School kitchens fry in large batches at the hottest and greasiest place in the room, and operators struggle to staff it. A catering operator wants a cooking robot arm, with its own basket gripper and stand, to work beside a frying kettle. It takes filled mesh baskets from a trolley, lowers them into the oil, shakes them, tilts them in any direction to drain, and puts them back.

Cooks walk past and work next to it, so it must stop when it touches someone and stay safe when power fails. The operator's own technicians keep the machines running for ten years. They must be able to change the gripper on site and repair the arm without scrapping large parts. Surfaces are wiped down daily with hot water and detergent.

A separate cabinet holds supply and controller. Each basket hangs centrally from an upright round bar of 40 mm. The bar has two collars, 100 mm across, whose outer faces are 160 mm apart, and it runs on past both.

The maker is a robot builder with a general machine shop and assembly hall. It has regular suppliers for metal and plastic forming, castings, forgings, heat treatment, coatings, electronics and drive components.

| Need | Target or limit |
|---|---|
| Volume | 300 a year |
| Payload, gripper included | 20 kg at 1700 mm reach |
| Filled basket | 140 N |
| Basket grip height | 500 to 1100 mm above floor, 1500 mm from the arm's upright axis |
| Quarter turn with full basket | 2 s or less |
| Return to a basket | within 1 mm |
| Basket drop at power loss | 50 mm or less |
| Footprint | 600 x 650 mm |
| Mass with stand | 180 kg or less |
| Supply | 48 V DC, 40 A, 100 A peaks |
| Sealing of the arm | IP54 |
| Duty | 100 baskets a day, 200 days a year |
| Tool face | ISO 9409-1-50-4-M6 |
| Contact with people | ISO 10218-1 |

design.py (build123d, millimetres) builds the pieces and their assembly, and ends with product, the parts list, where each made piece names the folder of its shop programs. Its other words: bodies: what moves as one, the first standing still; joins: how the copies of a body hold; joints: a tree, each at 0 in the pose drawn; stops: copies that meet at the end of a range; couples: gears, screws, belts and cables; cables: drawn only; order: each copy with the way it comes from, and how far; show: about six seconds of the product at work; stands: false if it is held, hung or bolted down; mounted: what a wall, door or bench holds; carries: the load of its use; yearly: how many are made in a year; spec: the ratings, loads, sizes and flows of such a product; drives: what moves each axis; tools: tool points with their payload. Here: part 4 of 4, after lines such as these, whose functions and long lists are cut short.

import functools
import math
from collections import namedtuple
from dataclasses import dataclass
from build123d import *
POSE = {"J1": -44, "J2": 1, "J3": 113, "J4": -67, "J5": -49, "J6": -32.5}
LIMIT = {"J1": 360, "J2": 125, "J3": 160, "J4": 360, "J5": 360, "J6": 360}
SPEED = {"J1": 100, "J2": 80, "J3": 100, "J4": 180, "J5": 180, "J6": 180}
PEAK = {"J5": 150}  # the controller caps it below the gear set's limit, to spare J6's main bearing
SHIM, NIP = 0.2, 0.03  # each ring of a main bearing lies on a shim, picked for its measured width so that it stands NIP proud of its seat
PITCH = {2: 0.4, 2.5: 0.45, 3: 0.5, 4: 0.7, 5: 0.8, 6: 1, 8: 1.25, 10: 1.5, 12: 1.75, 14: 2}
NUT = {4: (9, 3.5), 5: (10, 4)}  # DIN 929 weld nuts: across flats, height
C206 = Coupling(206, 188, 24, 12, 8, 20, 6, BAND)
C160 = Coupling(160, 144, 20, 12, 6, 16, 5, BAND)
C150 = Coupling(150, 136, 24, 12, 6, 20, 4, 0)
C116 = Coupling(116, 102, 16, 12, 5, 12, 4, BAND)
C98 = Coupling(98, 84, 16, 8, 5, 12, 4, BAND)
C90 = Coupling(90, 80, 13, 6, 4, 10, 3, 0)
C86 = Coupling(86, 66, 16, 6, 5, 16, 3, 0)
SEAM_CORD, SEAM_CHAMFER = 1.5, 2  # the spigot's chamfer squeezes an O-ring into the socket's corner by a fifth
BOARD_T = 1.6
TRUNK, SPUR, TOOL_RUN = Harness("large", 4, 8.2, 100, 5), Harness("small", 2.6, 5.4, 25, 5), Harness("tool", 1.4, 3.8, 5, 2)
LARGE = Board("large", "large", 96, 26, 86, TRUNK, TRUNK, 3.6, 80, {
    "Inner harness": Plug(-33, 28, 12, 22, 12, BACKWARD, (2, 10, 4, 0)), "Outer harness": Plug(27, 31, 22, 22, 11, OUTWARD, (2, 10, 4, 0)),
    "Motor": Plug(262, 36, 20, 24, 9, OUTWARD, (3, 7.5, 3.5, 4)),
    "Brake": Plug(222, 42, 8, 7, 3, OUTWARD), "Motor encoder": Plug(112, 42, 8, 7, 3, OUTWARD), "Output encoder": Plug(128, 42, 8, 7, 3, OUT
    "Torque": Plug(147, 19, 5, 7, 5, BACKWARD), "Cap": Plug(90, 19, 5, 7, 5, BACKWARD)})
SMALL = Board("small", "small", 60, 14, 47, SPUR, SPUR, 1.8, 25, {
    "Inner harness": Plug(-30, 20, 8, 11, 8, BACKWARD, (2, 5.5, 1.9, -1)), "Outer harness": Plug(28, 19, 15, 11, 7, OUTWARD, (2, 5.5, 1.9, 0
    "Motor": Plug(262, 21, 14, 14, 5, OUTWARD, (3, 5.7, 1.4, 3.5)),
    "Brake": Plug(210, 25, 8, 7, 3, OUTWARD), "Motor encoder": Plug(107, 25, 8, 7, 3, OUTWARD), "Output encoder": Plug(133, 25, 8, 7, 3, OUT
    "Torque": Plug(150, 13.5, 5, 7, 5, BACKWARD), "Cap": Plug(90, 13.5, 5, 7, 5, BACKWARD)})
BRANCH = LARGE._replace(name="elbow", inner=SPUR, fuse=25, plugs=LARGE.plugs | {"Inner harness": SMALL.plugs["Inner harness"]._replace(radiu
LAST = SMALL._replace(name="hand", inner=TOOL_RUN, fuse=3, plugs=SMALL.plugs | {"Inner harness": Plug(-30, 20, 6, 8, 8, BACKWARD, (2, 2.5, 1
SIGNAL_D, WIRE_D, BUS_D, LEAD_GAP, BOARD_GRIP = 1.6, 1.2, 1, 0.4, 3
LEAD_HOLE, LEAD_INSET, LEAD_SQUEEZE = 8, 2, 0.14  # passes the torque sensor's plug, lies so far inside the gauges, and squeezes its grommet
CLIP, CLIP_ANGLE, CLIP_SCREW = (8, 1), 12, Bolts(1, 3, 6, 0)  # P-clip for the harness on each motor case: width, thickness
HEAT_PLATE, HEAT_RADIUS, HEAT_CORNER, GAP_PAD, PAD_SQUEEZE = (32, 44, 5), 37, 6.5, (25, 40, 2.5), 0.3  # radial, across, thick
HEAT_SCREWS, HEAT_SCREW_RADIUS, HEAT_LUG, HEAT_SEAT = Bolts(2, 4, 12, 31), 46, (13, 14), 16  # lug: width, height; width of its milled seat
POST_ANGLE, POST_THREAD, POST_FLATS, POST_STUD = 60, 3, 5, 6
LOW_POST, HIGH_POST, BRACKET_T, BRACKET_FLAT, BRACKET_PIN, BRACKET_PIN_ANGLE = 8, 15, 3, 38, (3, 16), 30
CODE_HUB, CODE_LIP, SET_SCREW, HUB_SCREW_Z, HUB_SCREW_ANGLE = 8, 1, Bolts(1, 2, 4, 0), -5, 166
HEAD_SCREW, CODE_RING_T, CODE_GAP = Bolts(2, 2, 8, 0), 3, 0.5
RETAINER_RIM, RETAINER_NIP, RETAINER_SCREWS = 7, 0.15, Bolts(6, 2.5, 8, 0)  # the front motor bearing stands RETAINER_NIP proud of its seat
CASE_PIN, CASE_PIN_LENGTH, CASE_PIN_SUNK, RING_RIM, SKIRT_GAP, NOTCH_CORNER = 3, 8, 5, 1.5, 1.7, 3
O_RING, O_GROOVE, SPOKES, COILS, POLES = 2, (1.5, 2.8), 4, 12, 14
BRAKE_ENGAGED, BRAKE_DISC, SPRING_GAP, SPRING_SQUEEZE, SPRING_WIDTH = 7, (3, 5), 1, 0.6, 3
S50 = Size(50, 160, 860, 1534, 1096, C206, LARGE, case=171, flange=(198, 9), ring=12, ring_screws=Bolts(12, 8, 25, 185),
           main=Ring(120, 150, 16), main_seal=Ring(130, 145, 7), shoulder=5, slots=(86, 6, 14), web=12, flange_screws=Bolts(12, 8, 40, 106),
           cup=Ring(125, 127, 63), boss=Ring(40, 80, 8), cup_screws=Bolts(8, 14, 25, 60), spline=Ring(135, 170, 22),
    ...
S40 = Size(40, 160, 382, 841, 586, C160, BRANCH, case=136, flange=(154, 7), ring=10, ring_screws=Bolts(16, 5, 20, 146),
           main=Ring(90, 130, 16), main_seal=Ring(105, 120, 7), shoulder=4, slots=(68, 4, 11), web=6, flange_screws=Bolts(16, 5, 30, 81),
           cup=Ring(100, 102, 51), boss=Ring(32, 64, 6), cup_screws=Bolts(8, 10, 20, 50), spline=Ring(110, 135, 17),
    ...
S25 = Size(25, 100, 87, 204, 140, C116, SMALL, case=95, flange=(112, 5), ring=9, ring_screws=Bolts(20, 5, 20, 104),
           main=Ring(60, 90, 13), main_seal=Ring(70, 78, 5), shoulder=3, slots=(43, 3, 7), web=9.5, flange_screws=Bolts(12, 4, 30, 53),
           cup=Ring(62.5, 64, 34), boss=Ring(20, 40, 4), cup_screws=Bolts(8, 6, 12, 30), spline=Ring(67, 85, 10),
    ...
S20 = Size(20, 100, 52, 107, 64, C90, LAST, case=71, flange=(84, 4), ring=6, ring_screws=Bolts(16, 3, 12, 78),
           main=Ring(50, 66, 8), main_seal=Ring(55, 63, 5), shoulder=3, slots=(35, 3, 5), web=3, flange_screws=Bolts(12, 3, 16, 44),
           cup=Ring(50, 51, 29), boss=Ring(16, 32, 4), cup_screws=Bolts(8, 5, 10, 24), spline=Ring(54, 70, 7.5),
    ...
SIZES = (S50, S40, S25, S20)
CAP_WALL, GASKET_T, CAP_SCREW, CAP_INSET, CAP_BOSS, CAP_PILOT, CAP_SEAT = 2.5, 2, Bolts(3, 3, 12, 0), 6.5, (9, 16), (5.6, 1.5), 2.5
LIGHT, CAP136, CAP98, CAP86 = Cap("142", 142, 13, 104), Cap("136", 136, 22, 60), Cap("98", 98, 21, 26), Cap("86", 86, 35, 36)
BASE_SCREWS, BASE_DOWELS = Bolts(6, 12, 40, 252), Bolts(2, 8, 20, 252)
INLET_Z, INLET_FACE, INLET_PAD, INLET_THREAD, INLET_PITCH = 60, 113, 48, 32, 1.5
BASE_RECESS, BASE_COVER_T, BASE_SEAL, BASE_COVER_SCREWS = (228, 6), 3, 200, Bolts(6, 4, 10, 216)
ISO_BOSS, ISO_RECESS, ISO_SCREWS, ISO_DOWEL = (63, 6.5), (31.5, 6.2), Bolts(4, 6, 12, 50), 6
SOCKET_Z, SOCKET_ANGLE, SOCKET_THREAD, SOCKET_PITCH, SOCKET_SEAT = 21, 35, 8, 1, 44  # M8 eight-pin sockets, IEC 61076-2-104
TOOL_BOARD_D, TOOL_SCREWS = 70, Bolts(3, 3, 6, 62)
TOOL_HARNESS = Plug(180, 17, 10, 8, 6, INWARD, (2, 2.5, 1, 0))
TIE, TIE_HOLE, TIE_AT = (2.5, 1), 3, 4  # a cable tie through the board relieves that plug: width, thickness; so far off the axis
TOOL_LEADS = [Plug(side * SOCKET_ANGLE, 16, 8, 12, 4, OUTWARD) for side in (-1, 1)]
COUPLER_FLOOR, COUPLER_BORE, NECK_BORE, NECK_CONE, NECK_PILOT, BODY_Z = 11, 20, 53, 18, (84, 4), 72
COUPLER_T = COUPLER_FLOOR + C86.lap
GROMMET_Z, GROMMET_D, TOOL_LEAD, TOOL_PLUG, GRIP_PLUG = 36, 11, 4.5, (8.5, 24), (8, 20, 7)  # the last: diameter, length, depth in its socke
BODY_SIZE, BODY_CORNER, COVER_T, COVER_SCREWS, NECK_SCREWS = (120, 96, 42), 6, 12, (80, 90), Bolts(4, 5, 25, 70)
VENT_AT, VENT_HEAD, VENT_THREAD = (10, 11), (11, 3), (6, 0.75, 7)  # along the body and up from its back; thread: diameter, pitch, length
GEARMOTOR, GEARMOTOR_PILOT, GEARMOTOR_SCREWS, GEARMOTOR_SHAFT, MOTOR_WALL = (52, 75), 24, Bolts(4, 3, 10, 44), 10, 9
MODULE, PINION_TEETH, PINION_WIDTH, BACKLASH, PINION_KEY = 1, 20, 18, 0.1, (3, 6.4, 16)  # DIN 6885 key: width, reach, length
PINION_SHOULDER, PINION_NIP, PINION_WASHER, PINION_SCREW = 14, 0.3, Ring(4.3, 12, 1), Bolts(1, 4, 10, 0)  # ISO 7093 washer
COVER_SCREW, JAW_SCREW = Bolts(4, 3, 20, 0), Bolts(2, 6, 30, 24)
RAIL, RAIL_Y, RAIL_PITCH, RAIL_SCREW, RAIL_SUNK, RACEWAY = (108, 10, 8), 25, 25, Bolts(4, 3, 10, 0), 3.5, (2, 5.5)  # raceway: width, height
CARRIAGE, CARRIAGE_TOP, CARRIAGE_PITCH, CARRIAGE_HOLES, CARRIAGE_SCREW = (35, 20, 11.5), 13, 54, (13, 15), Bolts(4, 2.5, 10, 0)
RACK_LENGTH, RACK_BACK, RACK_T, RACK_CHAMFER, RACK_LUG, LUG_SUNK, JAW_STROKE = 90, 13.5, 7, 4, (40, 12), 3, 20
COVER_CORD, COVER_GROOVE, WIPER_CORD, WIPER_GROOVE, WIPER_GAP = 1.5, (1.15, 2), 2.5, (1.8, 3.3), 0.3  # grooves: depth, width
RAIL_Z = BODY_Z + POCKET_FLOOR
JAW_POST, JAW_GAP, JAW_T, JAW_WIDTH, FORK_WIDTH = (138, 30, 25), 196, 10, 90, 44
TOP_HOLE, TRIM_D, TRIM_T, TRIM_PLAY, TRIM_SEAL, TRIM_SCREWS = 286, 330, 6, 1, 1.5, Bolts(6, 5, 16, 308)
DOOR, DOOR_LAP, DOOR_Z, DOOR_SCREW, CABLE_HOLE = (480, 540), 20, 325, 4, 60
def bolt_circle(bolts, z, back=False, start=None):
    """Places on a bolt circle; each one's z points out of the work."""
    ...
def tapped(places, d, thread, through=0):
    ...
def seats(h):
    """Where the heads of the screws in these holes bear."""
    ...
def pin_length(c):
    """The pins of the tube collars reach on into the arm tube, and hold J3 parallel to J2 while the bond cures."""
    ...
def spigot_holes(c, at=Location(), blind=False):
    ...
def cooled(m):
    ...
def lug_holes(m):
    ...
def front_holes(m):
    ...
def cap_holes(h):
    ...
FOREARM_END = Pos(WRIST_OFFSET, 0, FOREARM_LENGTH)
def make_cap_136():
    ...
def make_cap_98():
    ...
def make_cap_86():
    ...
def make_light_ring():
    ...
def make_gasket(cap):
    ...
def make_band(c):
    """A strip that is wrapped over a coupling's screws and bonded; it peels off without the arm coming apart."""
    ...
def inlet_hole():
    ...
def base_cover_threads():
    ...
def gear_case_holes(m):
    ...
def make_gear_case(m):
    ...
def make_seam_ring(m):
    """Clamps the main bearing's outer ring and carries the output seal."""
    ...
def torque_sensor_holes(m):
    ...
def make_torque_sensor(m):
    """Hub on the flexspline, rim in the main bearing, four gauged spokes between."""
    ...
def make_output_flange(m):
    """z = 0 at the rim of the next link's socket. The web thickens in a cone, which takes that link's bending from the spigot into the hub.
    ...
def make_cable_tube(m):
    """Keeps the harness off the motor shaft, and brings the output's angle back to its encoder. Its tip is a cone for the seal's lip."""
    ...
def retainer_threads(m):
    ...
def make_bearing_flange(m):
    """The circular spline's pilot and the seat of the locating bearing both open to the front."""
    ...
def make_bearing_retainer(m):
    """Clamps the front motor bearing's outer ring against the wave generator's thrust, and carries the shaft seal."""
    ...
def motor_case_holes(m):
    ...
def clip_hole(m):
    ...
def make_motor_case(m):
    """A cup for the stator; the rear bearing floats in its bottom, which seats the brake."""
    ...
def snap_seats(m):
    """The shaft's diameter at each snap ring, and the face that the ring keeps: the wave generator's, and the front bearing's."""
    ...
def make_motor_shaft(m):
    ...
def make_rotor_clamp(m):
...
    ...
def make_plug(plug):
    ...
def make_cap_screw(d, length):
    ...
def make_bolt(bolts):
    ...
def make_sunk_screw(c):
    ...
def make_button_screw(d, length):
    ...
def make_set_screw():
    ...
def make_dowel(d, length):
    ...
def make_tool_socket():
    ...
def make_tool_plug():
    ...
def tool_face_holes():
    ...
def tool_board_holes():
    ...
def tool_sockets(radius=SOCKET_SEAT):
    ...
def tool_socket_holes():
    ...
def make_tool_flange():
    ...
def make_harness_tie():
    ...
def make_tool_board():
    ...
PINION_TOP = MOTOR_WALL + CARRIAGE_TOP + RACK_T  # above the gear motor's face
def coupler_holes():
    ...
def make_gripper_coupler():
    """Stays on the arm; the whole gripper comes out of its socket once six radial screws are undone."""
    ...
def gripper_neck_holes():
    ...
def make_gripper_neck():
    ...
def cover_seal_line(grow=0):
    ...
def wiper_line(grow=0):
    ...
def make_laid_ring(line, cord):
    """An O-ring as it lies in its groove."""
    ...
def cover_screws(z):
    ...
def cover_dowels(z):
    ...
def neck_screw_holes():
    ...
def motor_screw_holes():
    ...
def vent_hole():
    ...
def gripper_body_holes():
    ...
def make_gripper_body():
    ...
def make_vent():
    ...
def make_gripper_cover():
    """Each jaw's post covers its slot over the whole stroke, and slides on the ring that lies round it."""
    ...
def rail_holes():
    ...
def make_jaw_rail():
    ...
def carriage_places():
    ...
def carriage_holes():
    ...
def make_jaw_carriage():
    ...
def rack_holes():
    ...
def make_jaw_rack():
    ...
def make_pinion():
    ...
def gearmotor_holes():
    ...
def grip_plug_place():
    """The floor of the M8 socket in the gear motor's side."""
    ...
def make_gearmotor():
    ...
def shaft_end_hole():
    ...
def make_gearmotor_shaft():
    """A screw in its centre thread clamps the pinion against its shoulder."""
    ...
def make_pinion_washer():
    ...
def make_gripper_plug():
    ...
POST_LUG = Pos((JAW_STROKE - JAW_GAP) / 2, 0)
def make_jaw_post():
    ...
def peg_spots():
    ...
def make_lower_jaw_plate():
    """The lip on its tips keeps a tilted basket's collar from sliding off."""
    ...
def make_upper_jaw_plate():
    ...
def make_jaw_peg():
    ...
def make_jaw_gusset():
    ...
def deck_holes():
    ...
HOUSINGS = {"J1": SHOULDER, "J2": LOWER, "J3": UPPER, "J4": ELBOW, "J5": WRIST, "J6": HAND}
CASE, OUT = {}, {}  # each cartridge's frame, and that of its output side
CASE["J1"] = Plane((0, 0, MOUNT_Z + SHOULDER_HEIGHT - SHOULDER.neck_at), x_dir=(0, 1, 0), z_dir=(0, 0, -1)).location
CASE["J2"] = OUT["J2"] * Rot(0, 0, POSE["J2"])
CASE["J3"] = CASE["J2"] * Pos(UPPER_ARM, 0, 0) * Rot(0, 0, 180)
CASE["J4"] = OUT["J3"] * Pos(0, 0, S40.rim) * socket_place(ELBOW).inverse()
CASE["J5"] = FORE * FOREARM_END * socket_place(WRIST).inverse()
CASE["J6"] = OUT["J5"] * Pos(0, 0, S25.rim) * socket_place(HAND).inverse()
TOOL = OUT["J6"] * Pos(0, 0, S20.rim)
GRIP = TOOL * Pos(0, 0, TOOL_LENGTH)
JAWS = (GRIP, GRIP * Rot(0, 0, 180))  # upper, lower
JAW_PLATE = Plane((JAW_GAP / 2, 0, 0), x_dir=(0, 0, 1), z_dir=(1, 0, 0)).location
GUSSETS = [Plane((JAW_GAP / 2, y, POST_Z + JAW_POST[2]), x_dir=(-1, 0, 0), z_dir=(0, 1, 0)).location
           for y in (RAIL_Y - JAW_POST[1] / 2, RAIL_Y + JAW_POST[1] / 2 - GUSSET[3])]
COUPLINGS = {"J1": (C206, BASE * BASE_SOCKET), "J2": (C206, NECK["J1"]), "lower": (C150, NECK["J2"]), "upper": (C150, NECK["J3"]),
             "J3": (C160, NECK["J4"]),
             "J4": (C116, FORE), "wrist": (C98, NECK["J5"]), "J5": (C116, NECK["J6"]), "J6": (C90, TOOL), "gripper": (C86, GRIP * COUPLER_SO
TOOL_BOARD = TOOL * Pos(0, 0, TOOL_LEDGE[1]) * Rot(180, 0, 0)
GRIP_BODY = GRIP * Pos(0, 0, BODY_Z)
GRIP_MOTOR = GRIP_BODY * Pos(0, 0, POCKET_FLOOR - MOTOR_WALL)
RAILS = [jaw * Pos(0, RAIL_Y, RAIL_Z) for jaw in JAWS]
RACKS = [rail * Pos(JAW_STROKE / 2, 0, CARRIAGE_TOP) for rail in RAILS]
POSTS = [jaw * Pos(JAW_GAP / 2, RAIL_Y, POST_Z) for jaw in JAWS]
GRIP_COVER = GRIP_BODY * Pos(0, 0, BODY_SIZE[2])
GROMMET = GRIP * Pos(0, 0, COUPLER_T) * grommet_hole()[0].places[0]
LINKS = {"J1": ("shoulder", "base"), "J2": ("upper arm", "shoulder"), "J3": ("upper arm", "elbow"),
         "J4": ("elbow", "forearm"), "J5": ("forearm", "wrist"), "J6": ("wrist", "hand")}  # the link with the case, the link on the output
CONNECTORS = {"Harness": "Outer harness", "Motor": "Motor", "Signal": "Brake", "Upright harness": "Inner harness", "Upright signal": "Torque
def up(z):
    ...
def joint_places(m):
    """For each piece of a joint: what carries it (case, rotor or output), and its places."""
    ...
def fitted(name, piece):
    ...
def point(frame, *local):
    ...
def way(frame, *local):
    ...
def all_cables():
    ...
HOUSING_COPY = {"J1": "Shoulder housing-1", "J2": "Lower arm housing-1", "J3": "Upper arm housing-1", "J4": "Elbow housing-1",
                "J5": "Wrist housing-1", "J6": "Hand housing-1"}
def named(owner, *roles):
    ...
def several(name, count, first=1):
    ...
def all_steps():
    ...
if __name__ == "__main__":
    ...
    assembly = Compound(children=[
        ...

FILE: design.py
        *fitted("Gauge ring 25", make_gauge_ring(S25)),  # Gauge ring 25
        *fitted("Tube seal 25", make_lip_seal(S25.tube_seal)),  # Tube seal 25
        *fitted("Wave washer 25", make_wave_washer(S25)),  # Wave washer 25
        *fitted("Bearing snap ring 25", make_snap_ring(S25, "Bearing")),  # Bearing snap ring 25
        *fitted("Generator snap ring 25", make_snap_ring(S25, "Generator")),  # Generator snap ring 25
        *fitted("Ring screw 25", make_bolt(S25.ring_screws)),  # Ring screw 25
        *fitted("Spline screw 25", make_bolt(S25.spline_screws)),  # Spline screw 25
        *fitted("Cup screw 25", make_bolt(S25.cup_screws)),  # Cup screw 25
        *fitted("Flange screw 25", make_bolt(S25.flange_screws)),  # Flange screw 25
        *fitted("Brake screw 25", make_bolt(S25.brake_screws)),  # Brake screw 25
        *fitted("Gear case 20", make_gear_case(S20)),  # Gear case 20
        *fitted("Seam ring 20", make_seam_ring(S20)),  # Seam ring 20
        *fitted("Torque sensor 20", make_torque_sensor(S20)),  # Torque sensor 20
        *fitted("Output flange 20", make_output_flange(S20)),  # Output flange 20
        *fitted("Cable tube 20", make_cable_tube(S20)),  # Cable tube 20
        *fitted("Bearing flange 20", make_bearing_flange(S20)),  # Bearing flange 20
        *fitted("Bearing retainer 20", make_bearing_retainer(S20)),  # Bearing retainer 20
        *fitted("Motor case 20", make_motor_case(S20)),  # Motor case 20
        *fitted("Motor shaft 20", make_motor_shaft(S20)),  # Motor shaft 20
        *fitted("Rotor clamp 20", make_rotor_clamp(S20)),  # Rotor clamp 20
        *fitted("Encoder bracket 20", make_encoder_bracket(S20)),  # Encoder bracket 20
        *fitted("Main inner ring 20", make_main_inner_ring(S20)),  # Main inner ring 20
        *fitted("Main outer ring 20", make_main_outer_ring(S20)),  # Main outer ring 20
        *fitted("Inner shim 20", make_shim(S20, "Inner")),  # Inner shim 20
        *fitted("Outer shim 20", make_shim(S20, "Outer")),  # Outer shim 20
        *fitted("Stack pin 20", make_dowel(*S20.stack_pin)),  # Stack pin 20
        *fitted("Motor inner ring 20", make_motor_inner_ring(S20)),  # Motor inner ring 20
        *fitted("Motor outer ring 20", make_motor_outer_ring(S20)),  # Motor outer ring 20
        *fitted("Output seal 20", make_lip_seal(S20.main_seal)),  # Output seal 20
        *fitted("Shaft seal 20", make_lip_seal(S20.seal)),  # Shaft seal 20
        *fitted("O-ring 20", make_o_ring(S20.case - 2 * O_GROOVE[0], O_RING)),  # O-ring 20
        *fitted("Flexspline 20", make_flexspline(S20)),  # Flexspline 20
        *fitted("Circular spline 20", make_circular_spline(S20)),  # Circular spline 20
        *fitted("Wave generator 20", make_wave_generator(S20)),  # Wave generator 20
        *fitted("Stator 20", make_stator(S20)),  # Stator 20
        *fitted("Rotor 20", make_rotor(S20)),  # Rotor 20
        *fitted("Brake 20", make_brake(S20)),  # Brake 20
        *fitted("Brake disc 20", make_brake_disc(S20)),  # Brake disc 20
        *fitted("Motor code ring 20", make_motor_code_ring(S20)),  # Motor code ring 20
        *fitted("Output code ring 20", make_output_code_ring(S20)),  # Output code ring 20
        *fitted("Tube inner ring 20", make_tube_inner_ring(S20)),  # Tube inner ring 20
        *fitted("Tube outer ring 20", make_tube_outer_ring(S20)),  # Tube outer ring 20
        *fitted("Gauge ring 20", make_gauge_ring(S20)),  # Gauge ring 20
        *fitted("Tube seal 20", make_lip_seal(S20.tube_seal)),  # Tube seal 20
        *fitted("Wave washer 20", make_wave_washer(S20)),  # Wave washer 20
        *fitted("Bearing snap ring 20", make_snap_ring(S20, "Bearing")),  # Bearing snap ring 20
        *fitted("Generator snap ring 20", make_snap_ring(S20, "Generator")),  # Generator snap ring 20
        *fitted("Ring screw 20", make_bolt(S20.ring_screws)),  # Ring screw 20
        *fitted("Spline screw 20", make_bolt(S20.spline_screws)),  # Spline screw 20
        *fitted("Cup screw 20", make_bolt(S20.cup_screws)),  # Cup screw 20
        *fitted("Flange screw 20", make_bolt(S20.flange_screws)),  # Flange screw 20
        *fitted("Brake screw 20", make_bolt(S20.brake_screws)),  # Brake screw 20
        *fitted("Drive board large", make_drive_board(LARGE)),  # Drive board large
        *fitted("Drive board elbow", make_drive_board(BRANCH)),  # Drive board elbow
        *fitted("Board grip large", make_board_grip(S50)),  # Board grip large
        *fitted("Board grip elbow", make_board_grip(S40)),  # Board grip elbow
        *fitted("Harness socket large", make_socket(LARGE.plugs["Outer harness"])),  # Harness socket large
        *fitted("Upright harness socket large", make_socket(LARGE.plugs["Inner harness"])),  # Upright harness socket large
        *fitted("Harness plug large", make_plug(LARGE.plugs["Outer harness"])),  # Harness plug large
        *fitted("Upright harness plug large", make_plug(LARGE.plugs["Inner harness"])),  # Upright harness plug large
        *fitted("Motor socket large", make_socket(LARGE.plugs["Motor"])),  # Motor socket large
        *fitted("Motor plug large", make_plug(LARGE.plugs["Motor"])),  # Motor plug large
        *fitted("Drive board small", make_drive_board(SMALL)),  # Drive board small
        *fitted("Board grip small", make_board_grip(S25)),  # Board grip small
        *fitted("Harness socket small", make_socket(SMALL.plugs["Outer harness"])),  # Harness socket small
        *fitted("Upright harness socket small", make_socket(SMALL.plugs["Inner harness"])),  # Upright harness socket small
        *fitted("Harness plug small", make_plug(SMALL.plugs["Outer harness"])),  # Harness plug small
        *fitted("Upright harness plug small", make_plug(SMALL.plugs["Inner harness"])),  # Upright harness plug small
        *fitted("Motor socket small", make_socket(SMALL.plugs["Motor"])),  # Motor socket small
        *fitted("Motor plug small", make_plug(SMALL.plugs["Motor"])),  # Motor plug small
        *fitted("Drive board hand", make_drive_board(LAST)),  # Drive board hand
        *fitted("Board grip hand", make_board_grip(S20)),  # Board grip hand
        *fitted("Upright harness socket tool", make_socket(LAST.plugs["Inner harness"])),  # Upright harness socket tool
        *fitted("Upright harness plug tool", make_plug(LAST.plugs["Inner harness"])),  # Upright harness plug tool
        *fitted("Harness clip large", make_harness_clip(TRUNK)),  # Harness clip large
        *fitted("Harness clip small", make_harness_clip(SPUR)),  # Harness clip small
        *fitted("Clip screw", make_bolt(CLIP_SCREW)),  # Clip screw
        *fitted("Retainer screw", make_bolt(RETAINER_SCREWS)),  # Retainer screw
        *fitted("Signal socket", make_socket(SMALL.plugs["Brake"])),  # Signal socket
        *fitted("Signal plug", make_plug(SMALL.plugs["Brake"])),  # Signal plug
        *fitted("Upright signal socket", make_socket(SMALL.plugs["Torque"])),  # Upright signal socket
        *fitted("Upright signal plug", make_plug(SMALL.plugs["Torque"])),  # Upright signal plug
        *fitted("Case pin", make_dowel(CASE_PIN, CASE_PIN_LENGTH)),  # Case pin
        *fitted("Flange pin", make_dowel(CASE_PIN, CASE_PIN_LENGTH)),  # Flange pin
        *fitted("Bracket pin", make_dowel(*BRACKET_PIN)),  # Bracket pin
        *fitted("Rotor set screw", make_set_screw()),  # Rotor set screw
        *fitted("Hub set screw", make_set_screw()),  # Hub set screw
        *fitted("Short standoff", make_standoff(LOW_POST)),  # Short standoff
        *fitted("Long standoff", make_standoff(HIGH_POST)),  # Long standoff
        *fitted("Motor read head", make_motor_read_head()),  # Motor read head
        *fitted("Output read head", make_output_read_head()),  # Output read head
        *fitted("Head screw", make_bolt(HEAD_SCREW)),  # Head screw
        *fitted("Board screw", make_cap_screw(POST_THREAD, POST_STUD)),  # Board screw
        *fitted("Heat plate", make_heat_plate()),  # Heat plate
        *fitted("Heat screw", make_sunk_screw(HEAT_SCREWS)),  # Heat screw
        *fitted("Gap pad", make_gap_pad()),  # Gap pad
        *fitted("Bridge transistor", make_bridge_transistor()),  # Bridge transistor
        *fitted("Lead bush", make_cable_bush(SIGNAL_D, LEAD_HOLE, 10, squeeze=LEAD_SQUEEZE)),  # Lead bush
        *fitted("Seam seal 188", make_o_ring(C206.spigot - 2 * SEAM_CORD, SEAM_CORD)),  # Seam seal 188
        *fitted("Seam seal 144", make_o_ring(C160.spigot - 2 * SEAM_CORD, SEAM_CORD)),  # Seam seal 144
        *fitted("Seam seal 136", make_o_ring(C150.spigot - 2 * SEAM_CORD, SEAM_CORD)),  # Seam seal 136
        *fitted("Seam seal 102", make_o_ring(C116.spigot - 2 * SEAM_CORD, SEAM_CORD)),  # Seam seal 102
        *fitted("Seam seal 84", make_o_ring(C98.spigot - 2 * SEAM_CORD, SEAM_CORD)),  # Seam seal 84
        *fitted("Seam seal 80", make_o_ring(C90.spigot - 2 * SEAM_CORD, SEAM_CORD)),  # Seam seal 80
        *fitted("Seam seal 66", make_o_ring(C86.spigot - 2 * SEAM_CORD, SEAM_CORD)),  # Seam seal 66
        *fitted("Light ring", make_light_ring()),  # Light ring
        *fitted("Cap 136", make_cap_136()),  # Cap 136
        *fitted("Cap 98", make_cap_98()),  # Cap 98
        *fitted("Cap 86", make_cap_86()),  # Cap 86
        *fitted("Gasket 142", make_gasket(LIGHT)),  # Gasket 142
        *fitted("Gasket 136", make_gasket(CAP136)),  # Gasket 136
        *fitted("Gasket 98", make_gasket(CAP98)),  # Gasket 98
        *fitted("Gasket 86", make_gasket(CAP86)),  # Gasket 86
        *fitted("Cap screw", make_bolt(CAP_SCREW)),  # Cap screw
        *fitted("Base band", make_band(C206)),  # Base band
        *fitted("Band 206", make_band(C206)),  # Band 206
        *fitted("Band 160", make_band(C160)),  # Band 160
        *fitted("Band 116", make_band(C116)),  # Band 116
        *fitted("Band 98", make_band(C98)),  # Band 98
        *fitted("Coupling screw M8x20", make_sunk_screw(C206)),  # Coupling screw M8x20
        *fitted("Coupling screw M6x20", make_sunk_screw(C150)),  # Coupling screw M6x20
        *fitted("Coupling screw M6x16", make_sunk_screw(C160)),  # Coupling screw M6x16
        *fitted("Coupling screw M5x12", make_sunk_screw(C116)),  # Coupling screw M5x12
        *fitted("Coupling screw M5x16", make_sunk_screw(C86)),  # Coupling screw M5x16
        *fitted("Coupling screw M4x10", make_sunk_screw(C90)),  # Coupling screw M4x10
        *fitted("Clocking pin 6x12", make_dowel(C206.pin, pin_length(C206))),  # Clocking pin 6x12
        *fitted("Clocking pin 5x10", make_dowel(C160.pin, pin_length(C160))),  # Clocking pin 5x10
        *fitted("Clocking pin 4x16", make_dowel(C150.pin, pin_length(C150))),  # Clocking pin 4x16
        *fitted("Clocking pin 4x8", make_dowel(C116.pin, pin_length(C116))),  # Clocking pin 4x8
        *fitted("Clocking pin 3x6", make_dowel(C90.pin, pin_length(C90))),  # Clocking pin 3x6
        TOOL * make_tool_flange(),  # Tool flange-1
        TOOL_BOARD * make_tool_board(),  # Tool board-1
        *[TOOL_BOARD * p * make_bolt(TOOL_SCREWS) for p in bolt_circle(TOOL_SCREWS, BOARD_T)],  # Tool board screw
        TOOL_BOARD * plug_place(TOOL_HARNESS) * make_socket(TOOL_HARNESS),  # Tool harness socket-1
        TOOL_BOARD * plug_place(TOOL_HARNESS) * make_plug(TOOL_HARNESS),  # Tool harness plug-1
        TOOL_BOARD * Pos(-TIE_AT, 0) * make_harness_tie(),  # Harness tie-1
        *[TOOL_BOARD * plug_place(plug) * make_socket(plug) for plug in TOOL_LEADS],  # Tool lead socket
        *[TOOL_BOARD * plug_place(plug) * make_plug(plug) for plug in TOOL_LEADS],  # Tool lead plug
        *[TOOL * p * make_tool_socket() for p in tool_sockets()],  # Tool socket
        TOOL * tool_sockets()[0] * make_tool_plug(),  # Tool plug-1
        TOOL * tool_sockets()[1] * up(4) * make_cable_bush(0, SOCKET_THREAD - 2, 2.5),  # Socket blank-1
        GRIP * Pos(ISO_SCREWS.circle / 2, 0, -ISO_DOWEL) * make_dowel(ISO_DOWEL, 2 * ISO_DOWEL),  # Tool dowel-1
        GRIP * make_gripper_coupler(),  # Gripper coupler-1
        *[GRIP * p * make_bolt(ISO_SCREWS) for p in seats(coupler_holes()[0])],  # Tool screw
        GRIP * up(COUPLER_T) * make_gripper_neck(),  # Gripper neck-1
        GROMMET * make_cable_bush(GRIP_PLUG[0] - 0.2, GROMMET_D, 6, lip=2),  # Grommet-1
        GRIP_BODY * make_gripper_body(),  # Gripper body-1
        GRIP_BODY * vent_hole()[0].places[0] * make_vent(),  # Vent-1
        GRIP_BODY * up(NECK_PILOT[1] - SEAM_CORD / 2) * make_o_ring(NECK_PILOT[0] - 2 * SEAM_CORD, SEAM_CORD),  # Neck seal-1
        *[GRIP_BODY * p * make_bolt(NECK_SCREWS) for p in seats(neck_screw_holes())],  # Neck screw
        GRIP_MOTOR * make_gearmotor(),  # Gearmotor-1
        GRIP_MOTOR * make_gearmotor_shaft(),  # Gearmotor shaft-1
        GRIP_MOTOR * grip_plug_place() * make_gripper_plug(),  # Gripper plug-1
        *[GRIP_BODY * p * make_bolt(GEARMOTOR_SCREWS) for p in seats(motor_screw_holes())],  # Gearmotor screw
        GRIP_MOTOR * up(PINION_TOP - PINION_WIDTH) * make_pinion(),  # Pinion-1
        GRIP_MOTOR * up(PINION_TOP) * make_pinion_washer(),  # Pinion washer-1
        GRIP_MOTOR * up(PINION_TOP + PINION_WASHER.width) * make_button_screw(PINION_SCREW.d, PINION_SCREW.length),  # Pinion screw-1
        *[rail * make_jaw_rail() for rail in RAILS],  # Jaw rail
        *[rail * p * make_bolt(RAIL_SCREW) for rail in RAILS for p in seats(rail_holes())],  # Rail screw
        *[rack * p * up(-CARRIAGE_TOP) * make_jaw_carriage() for rack in RACKS for p in carriage_places()],  # Jaw carriage
        *[rack * make_jaw_rack() for rack in RACKS],  # Jaw rack
        *[rack * p * make_bolt(CARRIAGE_SCREW) for rack in RACKS for p in seats(rack_holes()[0])],  # Carriage screw
        GRIP_COVER * make_gripper_cover(),  # Gripper cover-1
        GRIP_COVER * up(COVER_CORD / 2 - COVER_GROOVE[0]) * make_laid_ring(cover_seal_line, COVER_CORD),  # Cover seal-1
        *[GRIP_COVER * Pos(0, y, COVER_T + WIPER_CORD / 2 - WIPER_GROOVE[0]) * make_laid_ring(wiper_line, WIPER_CORD)
          for y in (RAIL_Y, -RAIL_Y)],  # Jaw wiper
        *[GRIP_COVER * p * make_dowel(CASE_PIN, CASE_PIN_LENGTH) for p in cover_dowels(-CASE_PIN_SUNK)],  # Cover pin
        *[GRIP_COVER * p * make_button_screw(COVER_SCREW.d, COVER_SCREW.length) for p in cover_screws(COVER_T)],  # Cover screw
        *[post * make_jaw_post() for post in POSTS],  # Jaw post
        *[post * POST_LUG * p * make_bolt(JAW_SCREW) for post in POSTS for p in bolt_circle(JAW_SCREW, JAW_POST[2], start=0)],  # Jaw screw
        JAWS[0] * JAW_PLATE * make_upper_jaw_plate(),  # Upper jaw plate-1
        *[JAWS[0] * JAW_PLATE * Pos(*spot) * make_jaw_peg() for spot in peg_spots()],  # Jaw peg
        JAWS[1] * JAW_PLATE * make_lower_jaw_plate(),  # Lower jaw plate-1
        *[JAWS[1] * p * make_jaw_gusset() for p in GUSSETS],  # Jaw gusset
    ])

# ================================================================ the product
NAVY, SILVER, ANODISED, STAINLESS = "#272b45", "#c9cacb paint", "anodised aluminium", "brushed stainless steel"
CAST, ALLOY, STEEL, INOX = "aluminium A356", "aluminium 6061-T6", "alloy steel 42CrMo4", "stainless steel 304"
PIECES = {}


def threads(sets):
    return [{"male": False, "d": h.tap, "pitch": h.pitch or PITCH[h.tap], "from": point(p, 0, 0, -h.bore_depth), "to": point(p, 0, 0, -h.thread)}
            for h in sets if h.tap for p in h.places]


def made(name, material, finish, holes=(), folder=None):
    PIECES[name] = {"folder": folder or name.lower().replace(" ", "_"), "material": material,
                    "finish": finish} | ({"threads": threads(holes)} if threads(holes) else {})


def bought(name, what, finish=None, **more):
    PIECES[name] = {"bought": what} | ({"finish": finish} if finish else {}) | more


def screw(name, bolts, standard="ISO4762", finish=None):
    bought(name, f"{standard} M{bolts.d}x{bolts.length}", finish)


def harness_connector(run):
    return f"connector, 2 x {run.amps} A and {run.signals} signal pins"


def connector(name, what, grams):
    entry = "top" if name.startswith("Upright") else "side"
    bought(name.format("socket"), f"{what}, keyed {entry}-entry board header", "black plastic", material="PA6-GF30 V0", grams=grams)
    bought(name.format("plug"), f"{what}, keyed crimp plug", "white plastic", material="PA6-GF30 V0", grams=grams)


for name in ("Floor plate", "Pedestal leg", "Cable panel", "Door panel", "Top sheet", "Door"):
    made(name, INOX, STAINLESS)
for name in ("Jaw post", "Upper jaw plate", "Lower jaw plate", "Jaw peg", "Jaw gusset"):
    made(name, ALLOY, "grey anodised aluminium")
made("Deck plate", INOX, STAINLESS, deck_holes())
made("Base collar", "acetal (POM)", "white plastic")
made("Base", CAST, SILVER, inlet_hole() + base_cover_threads())
made("Base cover", ALLOY, ANODISED)
for joint, shell in HOUSINGS.items():
    made(HOUSING_COPY[joint][:-2], CAST, f"{NAVY} paint", front_holes(shell.size) + cap_holes(shell) + lug_holes(shell.size))
    made(f"Gasket {shell.cap.name}", "foam", "black rubber")  # closed-cell EPDM
made("Heat plate", ALLOY, ANODISED)
made("Forearm", CAST, f"{NAVY} paint", spigot_holes(C98, FOREARM_END))
made("Arm tube", ALLOY, ANODISED)
made("Tube collar", ALLOY, f"{NAVY} paint", spigot_holes(C150))
made("Light ring", "PC", "white plastic")
for name in ("Shoulder cap", "Cap 136", "Cap 98", "Cap 86"):
    made(name, "PC-ABS", f"{NAVY} plastic")
made("Base band", "silicone", "#c9cacb plastic", folder="band_206")
for coupling, _ in COUPLINGS.values():
    screw(f"Coupling screw M{coupling.d}x{coupling.length}", coupling, "ISO10642", "stainless steel")
    bought(f"Seam seal {coupling.spigot}", f"ORING {coupling.spigot - 2 * SEAM_CORD:g}x{SEAM_CORD}", "black rubber", material="rubber NBR")
    bought(f"Clocking pin {coupling.pin}x{pin_length(coupling)}", f"ISO2338 {coupling.pin}x{pin_length(coupling)}", "stainless steel")
    if coupling.band:
        made(f"Band {coupling.skin}", "silicone", f"{NAVY} plastic")

for m in SIZES:
    n, sizes = m.size, lambda ring: "{} x {} x {}".format(*ring)
    made(f"Gear case {n}", "aluminium 7075-T6", ANODISED, gear_case_holes(m))
    made(f"Seam ring {n}", ALLOY, ANODISED)
    made(f"Torque sensor {n}", STEEL, "blackened steel", torque_sensor_holes(m))
    made(f"Output flange {n}", "aluminium 7075-T6", ANODISED, spigot_holes(m.coupling, blind=True))
    made(f"Cable tube {n}", STEEL, "blackened steel")
    made(f"Bearing flange {n}", ALLOY, "aluminium", retainer_threads(m))
    made(f"Bearing retainer {n}", ALLOY, "aluminium")
    made(f"Motor case {n}", ALLOY, "aluminium", motor_case_holes(m) + clip_hole(m))
    made(f"Motor shaft {n}", STEEL, "steel")
    made(f"Rotor clamp {n}", "stainless steel 303", "stainless steel")
    made(f"Encoder bracket {n}", ALLOY, "aluminium")
    for role, key in (("Flexspline", "cup"), ("Circular spline", "spline"), ("Wave generator", "wave")):
        bought(f"{role} {n}", f"strain wave reducer, cup component set size {n}, {m.ratio}:1, {m.average} N m average", "steel", material="steel",
               grams=m.grams[key])
    for ring in ("inner", "outer"):
        bought(f"Main {ring} ring {n}", f"crossed roller bearing {sizes(m.main)}, {m.main_rating}", "steel", material="bearing steel 100Cr6",
               grams=m.grams[ring])
        bought(f"Motor {ring} ring {n}", f"sealed ball bearing {m.bearing_name}, {sizes(m.bearing)}" if cooled(m) else f"BEARING {m.bearing_name}",
               "steel", material="bearing steel 100Cr6")  # clearance C3
        bought(f"Tube {ring} ring {n}", f"flanged thin-section ball bearing {sizes(m.tube_bearing)}, shielded, clearance C2", "steel",
               material="bearing steel 100Cr6")
    for keeps, (d, _) in snap_seats(m).items():
        bought(f"{keeps} snap ring {n}", f"snap ring (circlip without lugs) SW {d} x {m.snap[0]}", "blackened steel", material="spring steel",
               flexible=True)
    for ring, (bore, outer) in shim_sizes(m).items():
        bought(f"{ring} shim {n}", f"precision shim washer {bore:g} x {outer:g}, from {SHIM} thick in steps of 0.02", "stainless steel", material=INOX)
    bought(f"Stack pin {n}", "ISO2338 {}x{}".format(*m.stack_pin))
    for role, finish in (("Stator", "copper"), ("Rotor", "blackened steel")):
        bought(f"{role} {n}", f"frameless servo motor {m.stator.outer} mm, 48 V, {m.motor}", finish, material="steel", grams=m.grams[role.lower()])
    brake = f"spring-applied holding brake {m.brake_torque} N m, 48 V"
    bought(f"Brake {n}", brake, "blackened steel", material="steel", grams=m.grams["brake"], threads=threads(brake_posts(m)))
    bought(f"Brake disc {n}", brake, "steel", material="steel", grams=m.grams["disc"])
    bought(f"Output seal {n}", f"rotary lip seal {sizes(m.main_seal)}", "black rubber", material="rubber NBR")
    bought(f"Shaft seal {n}", f"rotary lip seal {sizes(m.seal)}", "black rubber", material="rubber NBR")
    bought(f"Tube seal {n}", f"rotary lip seal {sizes(m.tube_seal)}", "black rubber", material="rubber NBR")
    waves, thick, newtons = m.spring
    bought(f"Wave washer {n}", f"wave washer for preloading a {m.bearing.outer} mm bearing, {waves} waves, {thick} thick, "
           f"{SPRING_GAP + SPRING_SQUEEZE} free, {newtons} N at {SPRING_GAP} mm", "steel", material="spring steel", flexible=True)
    bought(f"O-ring {n}", f"ORING {m.case - 2 * O_GROOVE[0]:g}x{O_RING}", "black rubber", material="rubber NBR")
    bought(f"Motor code ring {n}", f"absolute magnetic encoder ring {m.hub_seat} x {m.code_ring}, 17 bit", "dark grey plastic", material="steel",
           threads=threads(motor_ring_holes(m)))
    bought(f"Output code ring {n}", f"absolute magnetic encoder ring on a hub, {m.tube_seat} x {m.code_ring}, 20 bit", "dark grey plastic",
           material="steel", threads=threads(output_ring_holes(m)))
    bought(f"Gauge ring {n}", f"foil strain gauge full bridge with amplifier, ring {m.slots[0]}", "#c8862b plastic", material="FR4", grams=2)
    screw(f"Ring screw {n}", m.ring_screws, finish="stainless steel")
    for role, bolts in (("Spline", m.spline_screws), ("Cup", m.cup_screws), ("Flange", m.flange_screws), ("Brake", m.brake_screws)):
        screw(f"{role} screw {n}", bolts)
for board in (LARGE, BRANCH, SMALL, LAST):
    made(f"Drive board {board.name}", "FR4", "green plastic")
    bought(f"Board grip {board.name}", f"slit multi-cable grommet for a {board.hole} mm hole", "black rubber", material="rubber NBR")
    bought(f"Harness clip {board.family}", f"P-clip for a {board.outer.bundle:.0f} mm bundle, heat-stabilised", "black plastic", material="PA6")
    for name, run in (("Harness {} ", board.outer), ("Upright harness {} ", board.inner)):
        connector(name + run.name, harness_connector(run), run.amps / 10)
    connector("Motor {} " + board.family, f"connector, 3 x {board.motor_amps} A", board.motor_amps // 8)
for name in ("Signal {}", "Upright signal {}"):
    connector(name, "connector, 4 pins, 1 A", 0.2)
connector("Tool harness {}", harness_connector(TOOL_RUN), TOOL_RUN.amps / 10)
connector("Tool lead {}", "connector, 8 pins, 3 A", 0.5)
for name, length in (("Short standoff", LOW_POST), ("Long standoff", HIGH_POST)):
    bought(name, f"hexagon spacer M{POST_THREAD} x {length}, male-female", "brass", material="brass C360", threads=[
        {"male": male, "d": POST_THREAD, "pitch": PITCH[POST_THREAD], "from": [0, 0, z], "to": [0, 0, z - POST_STUD]}
        for male, z in ((True, 0), (False, length))])
bought("Motor read head", "absolute encoder read head 3.3 V, 17 bit", "black plastic", grams=2, threads=threads(motor_head_holes()))
bought("Output read head", "absolute multi-turn encoder read head 3.3 V, 20 bit, with a non-volatile turn counter", "black plastic", grams=2)
bought("LED ring", "RGB LED ring module 12 V 1 W", "white plastic", material="FR4", grams=8)
bought("Keypad", "sealed keypad, four hand-guiding buttons", "grey plastic", grams=4)
bought("Base connector", "circular panel connector M32, IP67, 2 x 100 A, earth and 5 signal pins, with a strain relief behind", "nickel",
       material="brass C360", grams=150, threads=[{"male": True, "d": INLET_THREAD, "pitch": INLET_PITCH, "from": [0, 0, 0], "to": [0, 0, -18]}])
bought("Tool socket", "M8 panel socket, 8 pins, female", "nickel", material="brass C360", grams=4,
       threads=[{"male": True, "d": SOCKET_THREAD, "pitch": SOCKET_PITCH, "from": [0, 0, 0], "to": [0, 0, -8]}])
bought("Tool plug", "M8 angled plug, 8 pins, 1.5 A", "black plastic", grams=8)
bought("Gripper plug", "M8 straight snap-in plug, 8 pins, 1.5 A", "black plastic", grams=5)
bought("Socket blank", "blanking plug for an M8 socket", "black rubber", material="TPE")
bought("Lead bush", f"slit sealing grommet {SIGNAL_D} x {LEAD_HOLE}", "black rubber", material="rubber NBR")
bought("Harness tie", f"cable tie {TIE[0]} mm, heat-stabilised", "black plastic", material="PA6", flexible=True)
bought("Panel grommet", f"open grommet for a {CABLE_HOLE} mm hole", "black rubber", material="rubber EPDM")
bought("Gap pad", f"soft self-adhesive thermal gap pad {GAP_PAD[2]} mm in two die-cut plies, 6 W/mK, insulating", "grey plastic", material="silicone")
bought("Bridge transistor", "MOSFET BSC026N08NS5, TDSON-8", "black plastic", grams=0.1)
for name, d in (("Door nut", DOOR_SCREW), ("Collar nut", TRIM_SCREWS.d)):
    bought(name, f"hexagon weld nut M{d}, DIN 929", "stainless steel", material=INOX,
           threads=threads([tapped([up(NUT[d][1])], d, 0, through=NUT[d][1])]))
bought("Grommet", f"sealing grommet {GRIP_PLUG[0]} x {GROMMET_D}", "black rubber", material="rubber NBR")
bought("Base seal", f"ORING {BASE_SEAL}x{O_RING}", "black rubber", material="rubber NBR")
bought("Neck seal", f"ORING {NECK_PILOT[0] - 2 * SEAM_CORD:g}x{SEAM_CORD}", "black rubber", material="rubber NBR")
for name, line, cord in (("Cover seal", cover_seal_line, COVER_CORD), ("Jaw wiper", wiper_line, WIPER_CORD)):
    bought(name, f"food-grade sealing ring of {cord} mm cord, {line().wire().length:.0f} round", "black rubber", material="rubber FKM")
bought("Collar seal", f"self-adhesive closed-cell EPDM strip {TRIM_T} x {TRIM_SEAL}", "white plastic", material="foam")
bought("Vent", "screw-in membrane vent M{} x {}, IP69K".format(*VENT_THREAD), "dark grey plastic", material="PA6", grams=1,
       threads=[{"male": True, "d": VENT_THREAD[0], "pitch": VENT_THREAD[1], "from": [0, 0, 0], "to": [0, 0, -VENT_THREAD[2]]}])
guide = f"stainless miniature roller rail guide, size {RAIL[1]}, {RAIL[0]} long, two carriages of C0 5.9 kN"
bought("Jaw rail", guide, "stainless steel", material="stainless steel 420", grams=52)
bought("Jaw carriage", guide, "stainless steel", material="stainless steel 420", grams=28, threads=threads(carriage_holes()))
made("Tool flange", ALLOY, ANODISED, tool_face_holes() + tool_board_holes() + tool_socket_holes())
made("Tool board", "FR4", "green plastic")
made("Gripper coupler", ALLOY, "black anodised aluminium", coupler_holes())
made("Gripper neck", ALLOY, ANODISED, gripper_neck_holes())
made("Gripper body", ALLOY, ANODISED, gripper_body_holes() + vent_hole())
made("Gripper cover", ALLOY, "black anodised aluminium")
made("Jaw rack", "stainless steel 420", "stainless steel", rack_holes())
made("Pinion", "stainless steel 420", "stainless steel")
gearmotor = "servo actuator 52 mm: flat brushless motor 24 V 30 W, driver, holding brake and size 11 strain wave gear 100:1, 8 N m, 11 N m peak"
bought("Gearmotor", gearmotor, "black anodised aluminium", grams=450, threads=threads(gearmotor_holes()))
bought("Gearmotor shaft", gearmotor, "steel", grams=38, threads=threads(shaft_end_hole()))
bought("Pinion washer", f"large washer M{PINION_SCREW.d}, ISO 7093", "stainless steel", material=INOX)
for name, bolts in (("Head screw", HEAD_SCREW), ("Board screw", TOOL_SCREWS), ("Tool board screw", TOOL_SCREWS), ("Rail screw", RAIL_SCREW),
                    ("Retainer screw", RETAINER_SCREWS), ("Clip screw", CLIP_SCREW)):
    screw(name, bolts)
for name, bolts in (("Base screw", BASE_SCREWS), ("Cap screw", CAP_SCREW), ("Tool screw", ISO_SCREWS), ("Neck screw", NECK_SCREWS),
                    ("Gearmotor screw", GEARMOTOR_SCREWS), ("Carriage screw", CARRIAGE_SCREW), ("Jaw screw", JAW_SCREW)):
    screw(name, bolts, finish="stainless steel")
for name in ("Rotor set screw", "Hub set screw"):
    screw(name, SET_SCREW, "ISO4026")
screw("Heat screw", HEAT_SCREWS, "ISO10642")
screw("Pinion screw", PINION_SCREW, "ISO7380", "stainless steel")
screw("Cover screw", COVER_SCREW, "ISO7380", "stainless steel")
screw("Base cover screw", BASE_COVER_SCREWS, "ISO7380", "stainless steel")
screw("Collar screw", TRIM_SCREWS, "ISO7380", "stainless steel")
bought("Door screw", f"ISO7380 M{DOOR_SCREW}x8", "stainless steel")
bought("Base dowel", f"ISO2338 {BASE_DOWELS.d}x{BASE_DOWELS.length}", "stainless steel")
bought("Tool dowel", f"ISO2338 {ISO_DOWEL}x{2 * ISO_DOWEL}", "stainless steel")
bought("Bracket pin", "ISO2338 {}x{}".format(*BRACKET_PIN))
bought("Cover pin", f"ISO2338 {CASE_PIN}x{CASE_PIN_LENGTH}", "stainless steel")
for name in ("Case pin", "Flange pin"):
    bought(name, f"ISO2338 {CASE_PIN}x{CASE_PIN_LENGTH}")

BODIES = {
    "base": [], "shoulder": ["Shoulder cap-1", "LED ring-1"], "upper arm": ["Arm tube-1", *several("Tube collar", 2)], "elbow": [],
    "forearm": ["Forearm-1"], "wrist": ["Keypad-1"],
    "hand": [copy for name, count in {
        "Tool flange": 1, "Tool board": 1, "Tool board screw": 3, "Tool harness socket": 1, "Tool harness plug": 1, "Tool lead socket": 2,
        "Tool lead plug": 2, "Tool socket": 2, "Harness tie": 1,
        "Tool plug": 1, "Socket blank": 1, "Tool dowel": 1, "Gripper coupler": 1, "Tool screw": 4, "Gripper neck": 1, "Gripper plug": 1,
        "Grommet": 1, "Gripper body": 1, "Vent": 1, "Neck seal": 1, "Neck screw": 4, "Jaw rail": 2, "Rail screw": 8, "Cover seal": 1, "Jaw wiper": 2,
        "Gearmotor": 1, "Gearmotor screw": 4, "Gripper cover": 1, "Cover pin": 2, "Cover screw": 4}.items() for copy in several(name, count)],
    "pinion": ["Gearmotor shaft-1", "Pinion-1", "Pinion washer-1", "Pinion screw-1"],
    "upper jaw": ["Jaw rack-1", "Jaw post-1", "Upper jaw plate-1", *several("Jaw screw", 2), *several("Jaw peg", len(peg_spots())),
                  *several("Jaw carriage", 2), *several("Carriage screw", 8)],
    "lower jaw": ["Jaw rack-2", "Jaw post-2", "Lower jaw plate-1", *several("Jaw screw", 2, first=3), *several("Jaw gusset", 2),
                  *several("Jaw carriage", 2, first=3), *several("Carriage screw", 8, first=9)]}
# Welds are TIG. Steel screws behind seals are 12.9; all others, those under the bands too, are stainless A4-80, and their pins A4.
# All are set with medium threadlocker, which seals their threads. The faces of gear case, circular spline, bearing flange, retainer and seam ring
# get liquid flange sealant, and so do the racks' lugs in the jaw posts. Non-setting jointing compound fills each coupling's spigot gap and pin notch,
# and the slit under each seam ring, so that no water stands there. The gripper's gear, rails and wipers run in food-grade grease.
JOINS = [
    *[[sheet, nut, "weld"] for name, sheet in (("Door nut", "Door panel-1"), ("Collar nut", "Top sheet-1")) for nut in several(name, 6)],
    ["Panel grommet-1", "Cable panel-1", "press"], ["Socket blank-1", "Tool socket-2", "press"],
    *[[*named(seam, "Band"), socket, "glue"] for seam, socket in {
        "J1": "Base-1", "J2": "Shoulder housing-1", "J3": "Elbow housing-1", "J4": "Forearm-1", "wrist": "Wrist housing-1",
        "J5": "Hand housing-1"}.items()],
    *[[leg, plate, "weld"] for leg in several("Pedestal leg", 4) for plate in ("Floor plate-1", "Deck plate-1")],
    *[[panel, plate, "weld"] for panel in ("Door panel-1", "Cable panel-1") for plate in ("Floor plate-1", "Top sheet-1")],
    ["Door panel-1", "Cable panel-1", "weld"],
    *[[part, "Upper jaw plate-1", "weld"] for part in ("Jaw post-1", *several("Jaw peg", len(peg_spots())))],
    ["Jaw post-2", "Lower jaw plate-1", "weld"],
    *[[gusset, part, "weld"] for gusset in several("Jaw gusset", 2) for part in ("Lower jaw plate-1", "Jaw post-2")],
    *[[dowel, "Deck plate-1", "press"] for dowel in several("Base dowel", 2)], *[[pin, "Gripper body-1", "press"] for pin in several("Cover pin", 2)],
    *[[collar, "Arm tube-1", "glue"] for collar in several("Tube collar", 2)],
    ["Shoulder cap-1", "Light ring-1", "glue"], ["LED ring-1", "Light ring-1", "glue"], ["Keypad-1", "Cap 86-1", "glue"],
    *[join for socket in ("Tool harness socket-1", *several("Tool lead socket", 2))
      for join in ([socket, "Tool board-1", "solder"], [socket.replace("socket", "plug"), socket, "press"])],
    ["Tool plug-1", "Tool socket-1", "press"], ["Tool dowel-1", "Tool flange-1", "press"], ["Grommet-1", "Gripper neck-1", "press"],
    ["Gripper plug-1", "Gearmotor-1", "press"], ["Collar seal-1", "Base-1", "glue"], ["Harness tie-1", "Tool board-1", "tie"]]
JOINT_JOINS = (
    ("Stator", "Motor case", "glue"), ("Rotor", "Motor shaft", "glue"), ("Gauge ring", "Torque sensor", "glue"),
    ("Main outer ring", "Gear case", "glue"),  # clamped by the seam ring; retaining compound fills the play that opens as the case warms
    ("Wave generator", "Motor shaft", "glue"),  # the flat takes the torque, shoulder and snap ring the thrust; compound fills the play
    *[(role, "Motor shaft", "press") for role in ("Rotor clamp", "Tube seal")],
    ("Motor inner ring", "Motor shaft", "press"), ("Bridge transistor", "Drive board", "solder"),
    ("Gap pad", "Heat plate", "glue"), ("Stack pin", "Gear case", "press"), ("Flange pin", "Torque sensor", "press"), ("Bracket pin", "Brake", "press"),
    ("Board grip", "Drive board", "press"), ("Lead bush", "Output flange", "press"),
    ("Shaft seal", "Bearing retainer", "press"), ("Output seal", "Seam ring", "press"), ("Main inner ring", "Torque sensor", "press"),
    ("Cable tube", "Output flange", "press"), ("Clocking pin", "Output flange", "press"), ("Tube outer ring", "Encoder bracket", "press"),
    *[(f"{kind} socket", "Drive board", "solder") for kind in CONNECTORS])
JOINTS, COUPLES, DRIVES = [], [], []
for joint, shell in HOUSINGS.items():
    m, (case, out), rotor = shell.size, LINKS[joint], f"{joint} rotor"
    for role, (side, _) in joint_places(m).items():
        BODIES.setdefault({"case": case, "rotor": rotor, "output": out}[side], []).extend(named(joint, role))
    BODIES[case] += [HOUSING_COPY[joint], *named(joint, "Cap", "Gasket", "Cap screw", "Cap plug")]
    BODIES[out] += named(joint, "Coupling screw", "Clocking pin", "Seam seal", "Band")
    JOINS += [[copy, named(joint, holder)[0], how] for role, holder, how in JOINT_JOINS for copy in named(joint, role)]
    JOINS += [[*mates, "press"] for mates in zip(named(joint, *[f"{kind} plug" for kind in CONNECTORS], "Cap plug"),
                                                 named(joint, *[f"{kind} socket" for kind in CONNECTORS]))]
    JOINS += [[named(joint, "Motor outer ring")[0], *named(joint, "Bearing flange"), "press"],
              [*named(joint, "Case pin"), HOUSING_COPY[joint], "press"]]
    on, moves = (out, case) if joint in ("J1", "J2") else (case, out)
    sense = -1 if joint == "J1" else 1
    JOINTS += [{"name": joint, "type": "hinge", "on": on, "moves": moves, "at": point(CASE[joint], 0, 0, -m.main.width / 2),
                "axis": way(CASE[joint], 0, 0, sense),
                "range": [-LIMIT[joint] - POSE[joint], LIMIT[joint] - POSE[joint]]},
               {"name": rotor, "type": "hinge", "on": case, "moves": rotor, "at": point(CASE[joint], 0, 0, m.z_front),
                "axis": way(CASE[joint], 0, 0, sense if on == case else -sense)}]
    COUPLES.append({"follows": rotor, "drive": joint, "ratio": -m.ratio, "between": named(joint, "Wave generator", "Flexspline"), "unit": True})
    DRIVES.append({"joint": joint, "by": named(joint, "Stator", "Rotor"), "rated": m.rated, "peak": PEAK.get(joint, m.peak), "speed": SPEED[joint], "brake": True})
for seam, link, spigot in (("lower", "upper arm", "Tube collar-1"), ("upper", "upper arm", "Tube collar-2"), ("wrist", "forearm", "Forearm-1"),
                           ("gripper", "hand", "Gripper neck-1")):
    BODIES[link] += named(seam, "Coupling screw", "Clocking pin", "Seam seal", "Band")
    JOINS.append([*named(seam, "Clocking pin"), spigot, "press"])
RACK_RATE = math.pi * MODULE * PINION_TEETH / 360
GRIP_TURN = JAW_STROKE / RACK_RATE
BEFORE_BASKET, AT_BASKET, OVER_TROLLEY, OVER_KETTLE, IN_KETTLE = (dict(zip(POSE, turns)) for turns in (
    (36, 19, 18, 16, -22, -36), (45, 24, 9, 23, -16, -35), (45, 4, -8, 0, 6, 3), (-35, 15, -22, -6, 2, 9), (-35, 29, -7, 14, -11, -24)))
SHAKE = [({"J6": OVER_KETTLE["J6"] + swing}, 0.2) for swing in (15, -15, 0)]
FRYING = [(BEFORE_BASKET, 0.7), (AT_BASKET, 0.4), ({"grip": GRIP_TURN}, 1), (OVER_TROLLEY, 0.5), (OVER_KETTLE, 1), (IN_KETTLE, 0.5),
          (OVER_KETTLE, 0.5), *SHAKE,
          (OVER_TROLLEY, 1), (AT_BASKET, 0.5), ({"grip": 0}, 1), (BEFORE_BASKET, 0.3)]

product = {
    "name": "School kitchen cooking robot: six-axis arm, 20 kg at 1700 mm, with basket gripper and pedestal",
    "yearly": 300,
    "pieces": PIECES,
    "bodies": BODIES,
    "joins": JOINS,
    "joints": [*JOINTS, {"name": "grip", "type": "hinge", "on": "hand", "moves": "pinion", "at": point(GRIP_MOTOR), "axis": way(GRIP),
                         "range": [0, GRIP_TURN]},
               *[{"name": name, "type": "slide", "on": "hand", "moves": name, "at": point(jaw, 0, RAIL_Y, RAIL_Z + RACEWAY[1]),
                  "axis": way(jaw, -1, 0, 0), "range": [0, JAW_STROKE]}
                 for name, jaw in zip(("upper jaw", "lower jaw"), JAWS)]],
    "stops": [{"joint": name, "at": end, "between": [rack, "Gripper body-1"]}
              for name, rack in (("upper jaw", "Jaw rack-1"), ("lower jaw", "Jaw rack-2")) for end in (0, JAW_STROKE)],
    "couples": [*COUPLES, *[{"follows": name, "drive": "grip", "ratio": RACK_RATE, "between": [rack, "Pinion-1"]}
                            for name, rack in (("upper jaw", "Jaw rack-1"), ("lower jaw", "Jaw rack-2"))]],
    "drives": [*DRIVES, {"joint": "grip", "by": ["Gearmotor-1", "Gearmotor shaft-1"], "rated": 8, "peak": 11, "speed": 120, "brake": True}],
    "tools": [{"on": "Tool flange-1", "at": point(GRIP), "payload_kg": 20}],  # the gripper and its load count against this: 4.7 + 14.3 kg
    # Rails. 48 V DC (protective extra-low voltage), 40 A and 100 A peak, comes through the base connector from the cabinet, which holds
    #   the supply, its fuse and the braking shunt; the controller plans each move within that. The connector's shell earths base and pedestal.
    #   48 V runs from board to board in a red and a black core: 6 mm2 up to J3, 2.5 mm2 behind the 25 A fuse on J3's board, and 0.5 mm2
    #   behind the 3 A fuse on J6's. The thin wires are 0.25 mm2. All are single, fine-stranded and PTFE-insulated, so each twists by itself:
    #   from the grip in the board, through the open tube and the slack turns, to the clip, tie or connector at the far end of the next link.
    #   At the ends of any joint's range, no wire's skin is sheared by more than 1.4 %.
    #   Each drive board steps down to 12 V, 1 A (gate drivers, light ring) and on to 3.3 V, 0.25 A (controller, encoders, torque sensor, keypad).
    #   The tool board steps down to 24 V, 3 A for the two M8 sockets, 1.5 A each behind a 2 A fuse, and on to 3.3 V. All these converters switch.
    # Each joint. Motor: the board's three-phase bridge, by the brown, blue and yellow cores
    #   (J1 and J2: 38 A, 68 A peak, and J3: 17 A, 37 A peak, on 4 mm2 and 80 A plugs; beyond: at most 7 A, 16 A peak, on 1 mm2).
    #   Brake: the board's 1 A fuse and low-side switch, by a white and a black wire. Torque sensor: analogue input, by four orange wires.
    #   Encoders: two serial inputs, by the grey leads. The motor's gives the rotor's angle before the brake opens; the output's stores its turn
    #   as the power fails, and the brakes stop the joint well within the quarter turn that it may then move.
    # Light ring (J1, three wires) and keypad (J6, two): the cap socket of that board.
    # Gripper motor: tool socket 1, by the black lead; 1.25 A at rated torque and speed. Its driver draws 1.4 A at most, and gives peak torque at rest.
    # Green and yellow are the CAN pair, which ends on the tool board; every node runs on a crystal. Grey and white are two 24 V stop channels.
    #   The stop button on the cabinet opens both, which shuts off every gate driver and brake switch, and drops the cabinet's 48 V contactors;
    #   the springs then close all brakes.
    # Brake release without drive power: the blue wire, 48 V and 1 A from a fused battery in the cabinet, is live only while its hold-to-run
    #   button is pressed. Through a diode it feeds each board's logic and brake, but no bridge, and lets the brake switch work with the stop open.
    #   Only the joint that the cabinet's selector names on the bus opens, and its board pulses the brake to keep it under 10 degrees a second.
    "cables": all_cables(),
    # Every lead comes crimped and tested. A harness is plugged and clipped at its outer end first; its upright plug is drawn through the joint
    # as the links are brought together, and the slit grips are closed over it last.
    "order": all_steps(),
    "show": [{"move": move, "seconds": seconds} for move, seconds in FRYING],
    "carries": [{"on": ["Lower jaw plate-1"], "newtons": 140}],
    "stands": False,
    "mounted": ["Floor plate-1"],  # four M16 floor anchors, reached through the door
    "spec": {"grams": 79000 + 80000,
             "volts": 48, "watts": 1920, "ip": 54, "mates": [["Tool flange-1", "PCD 50"]]}}
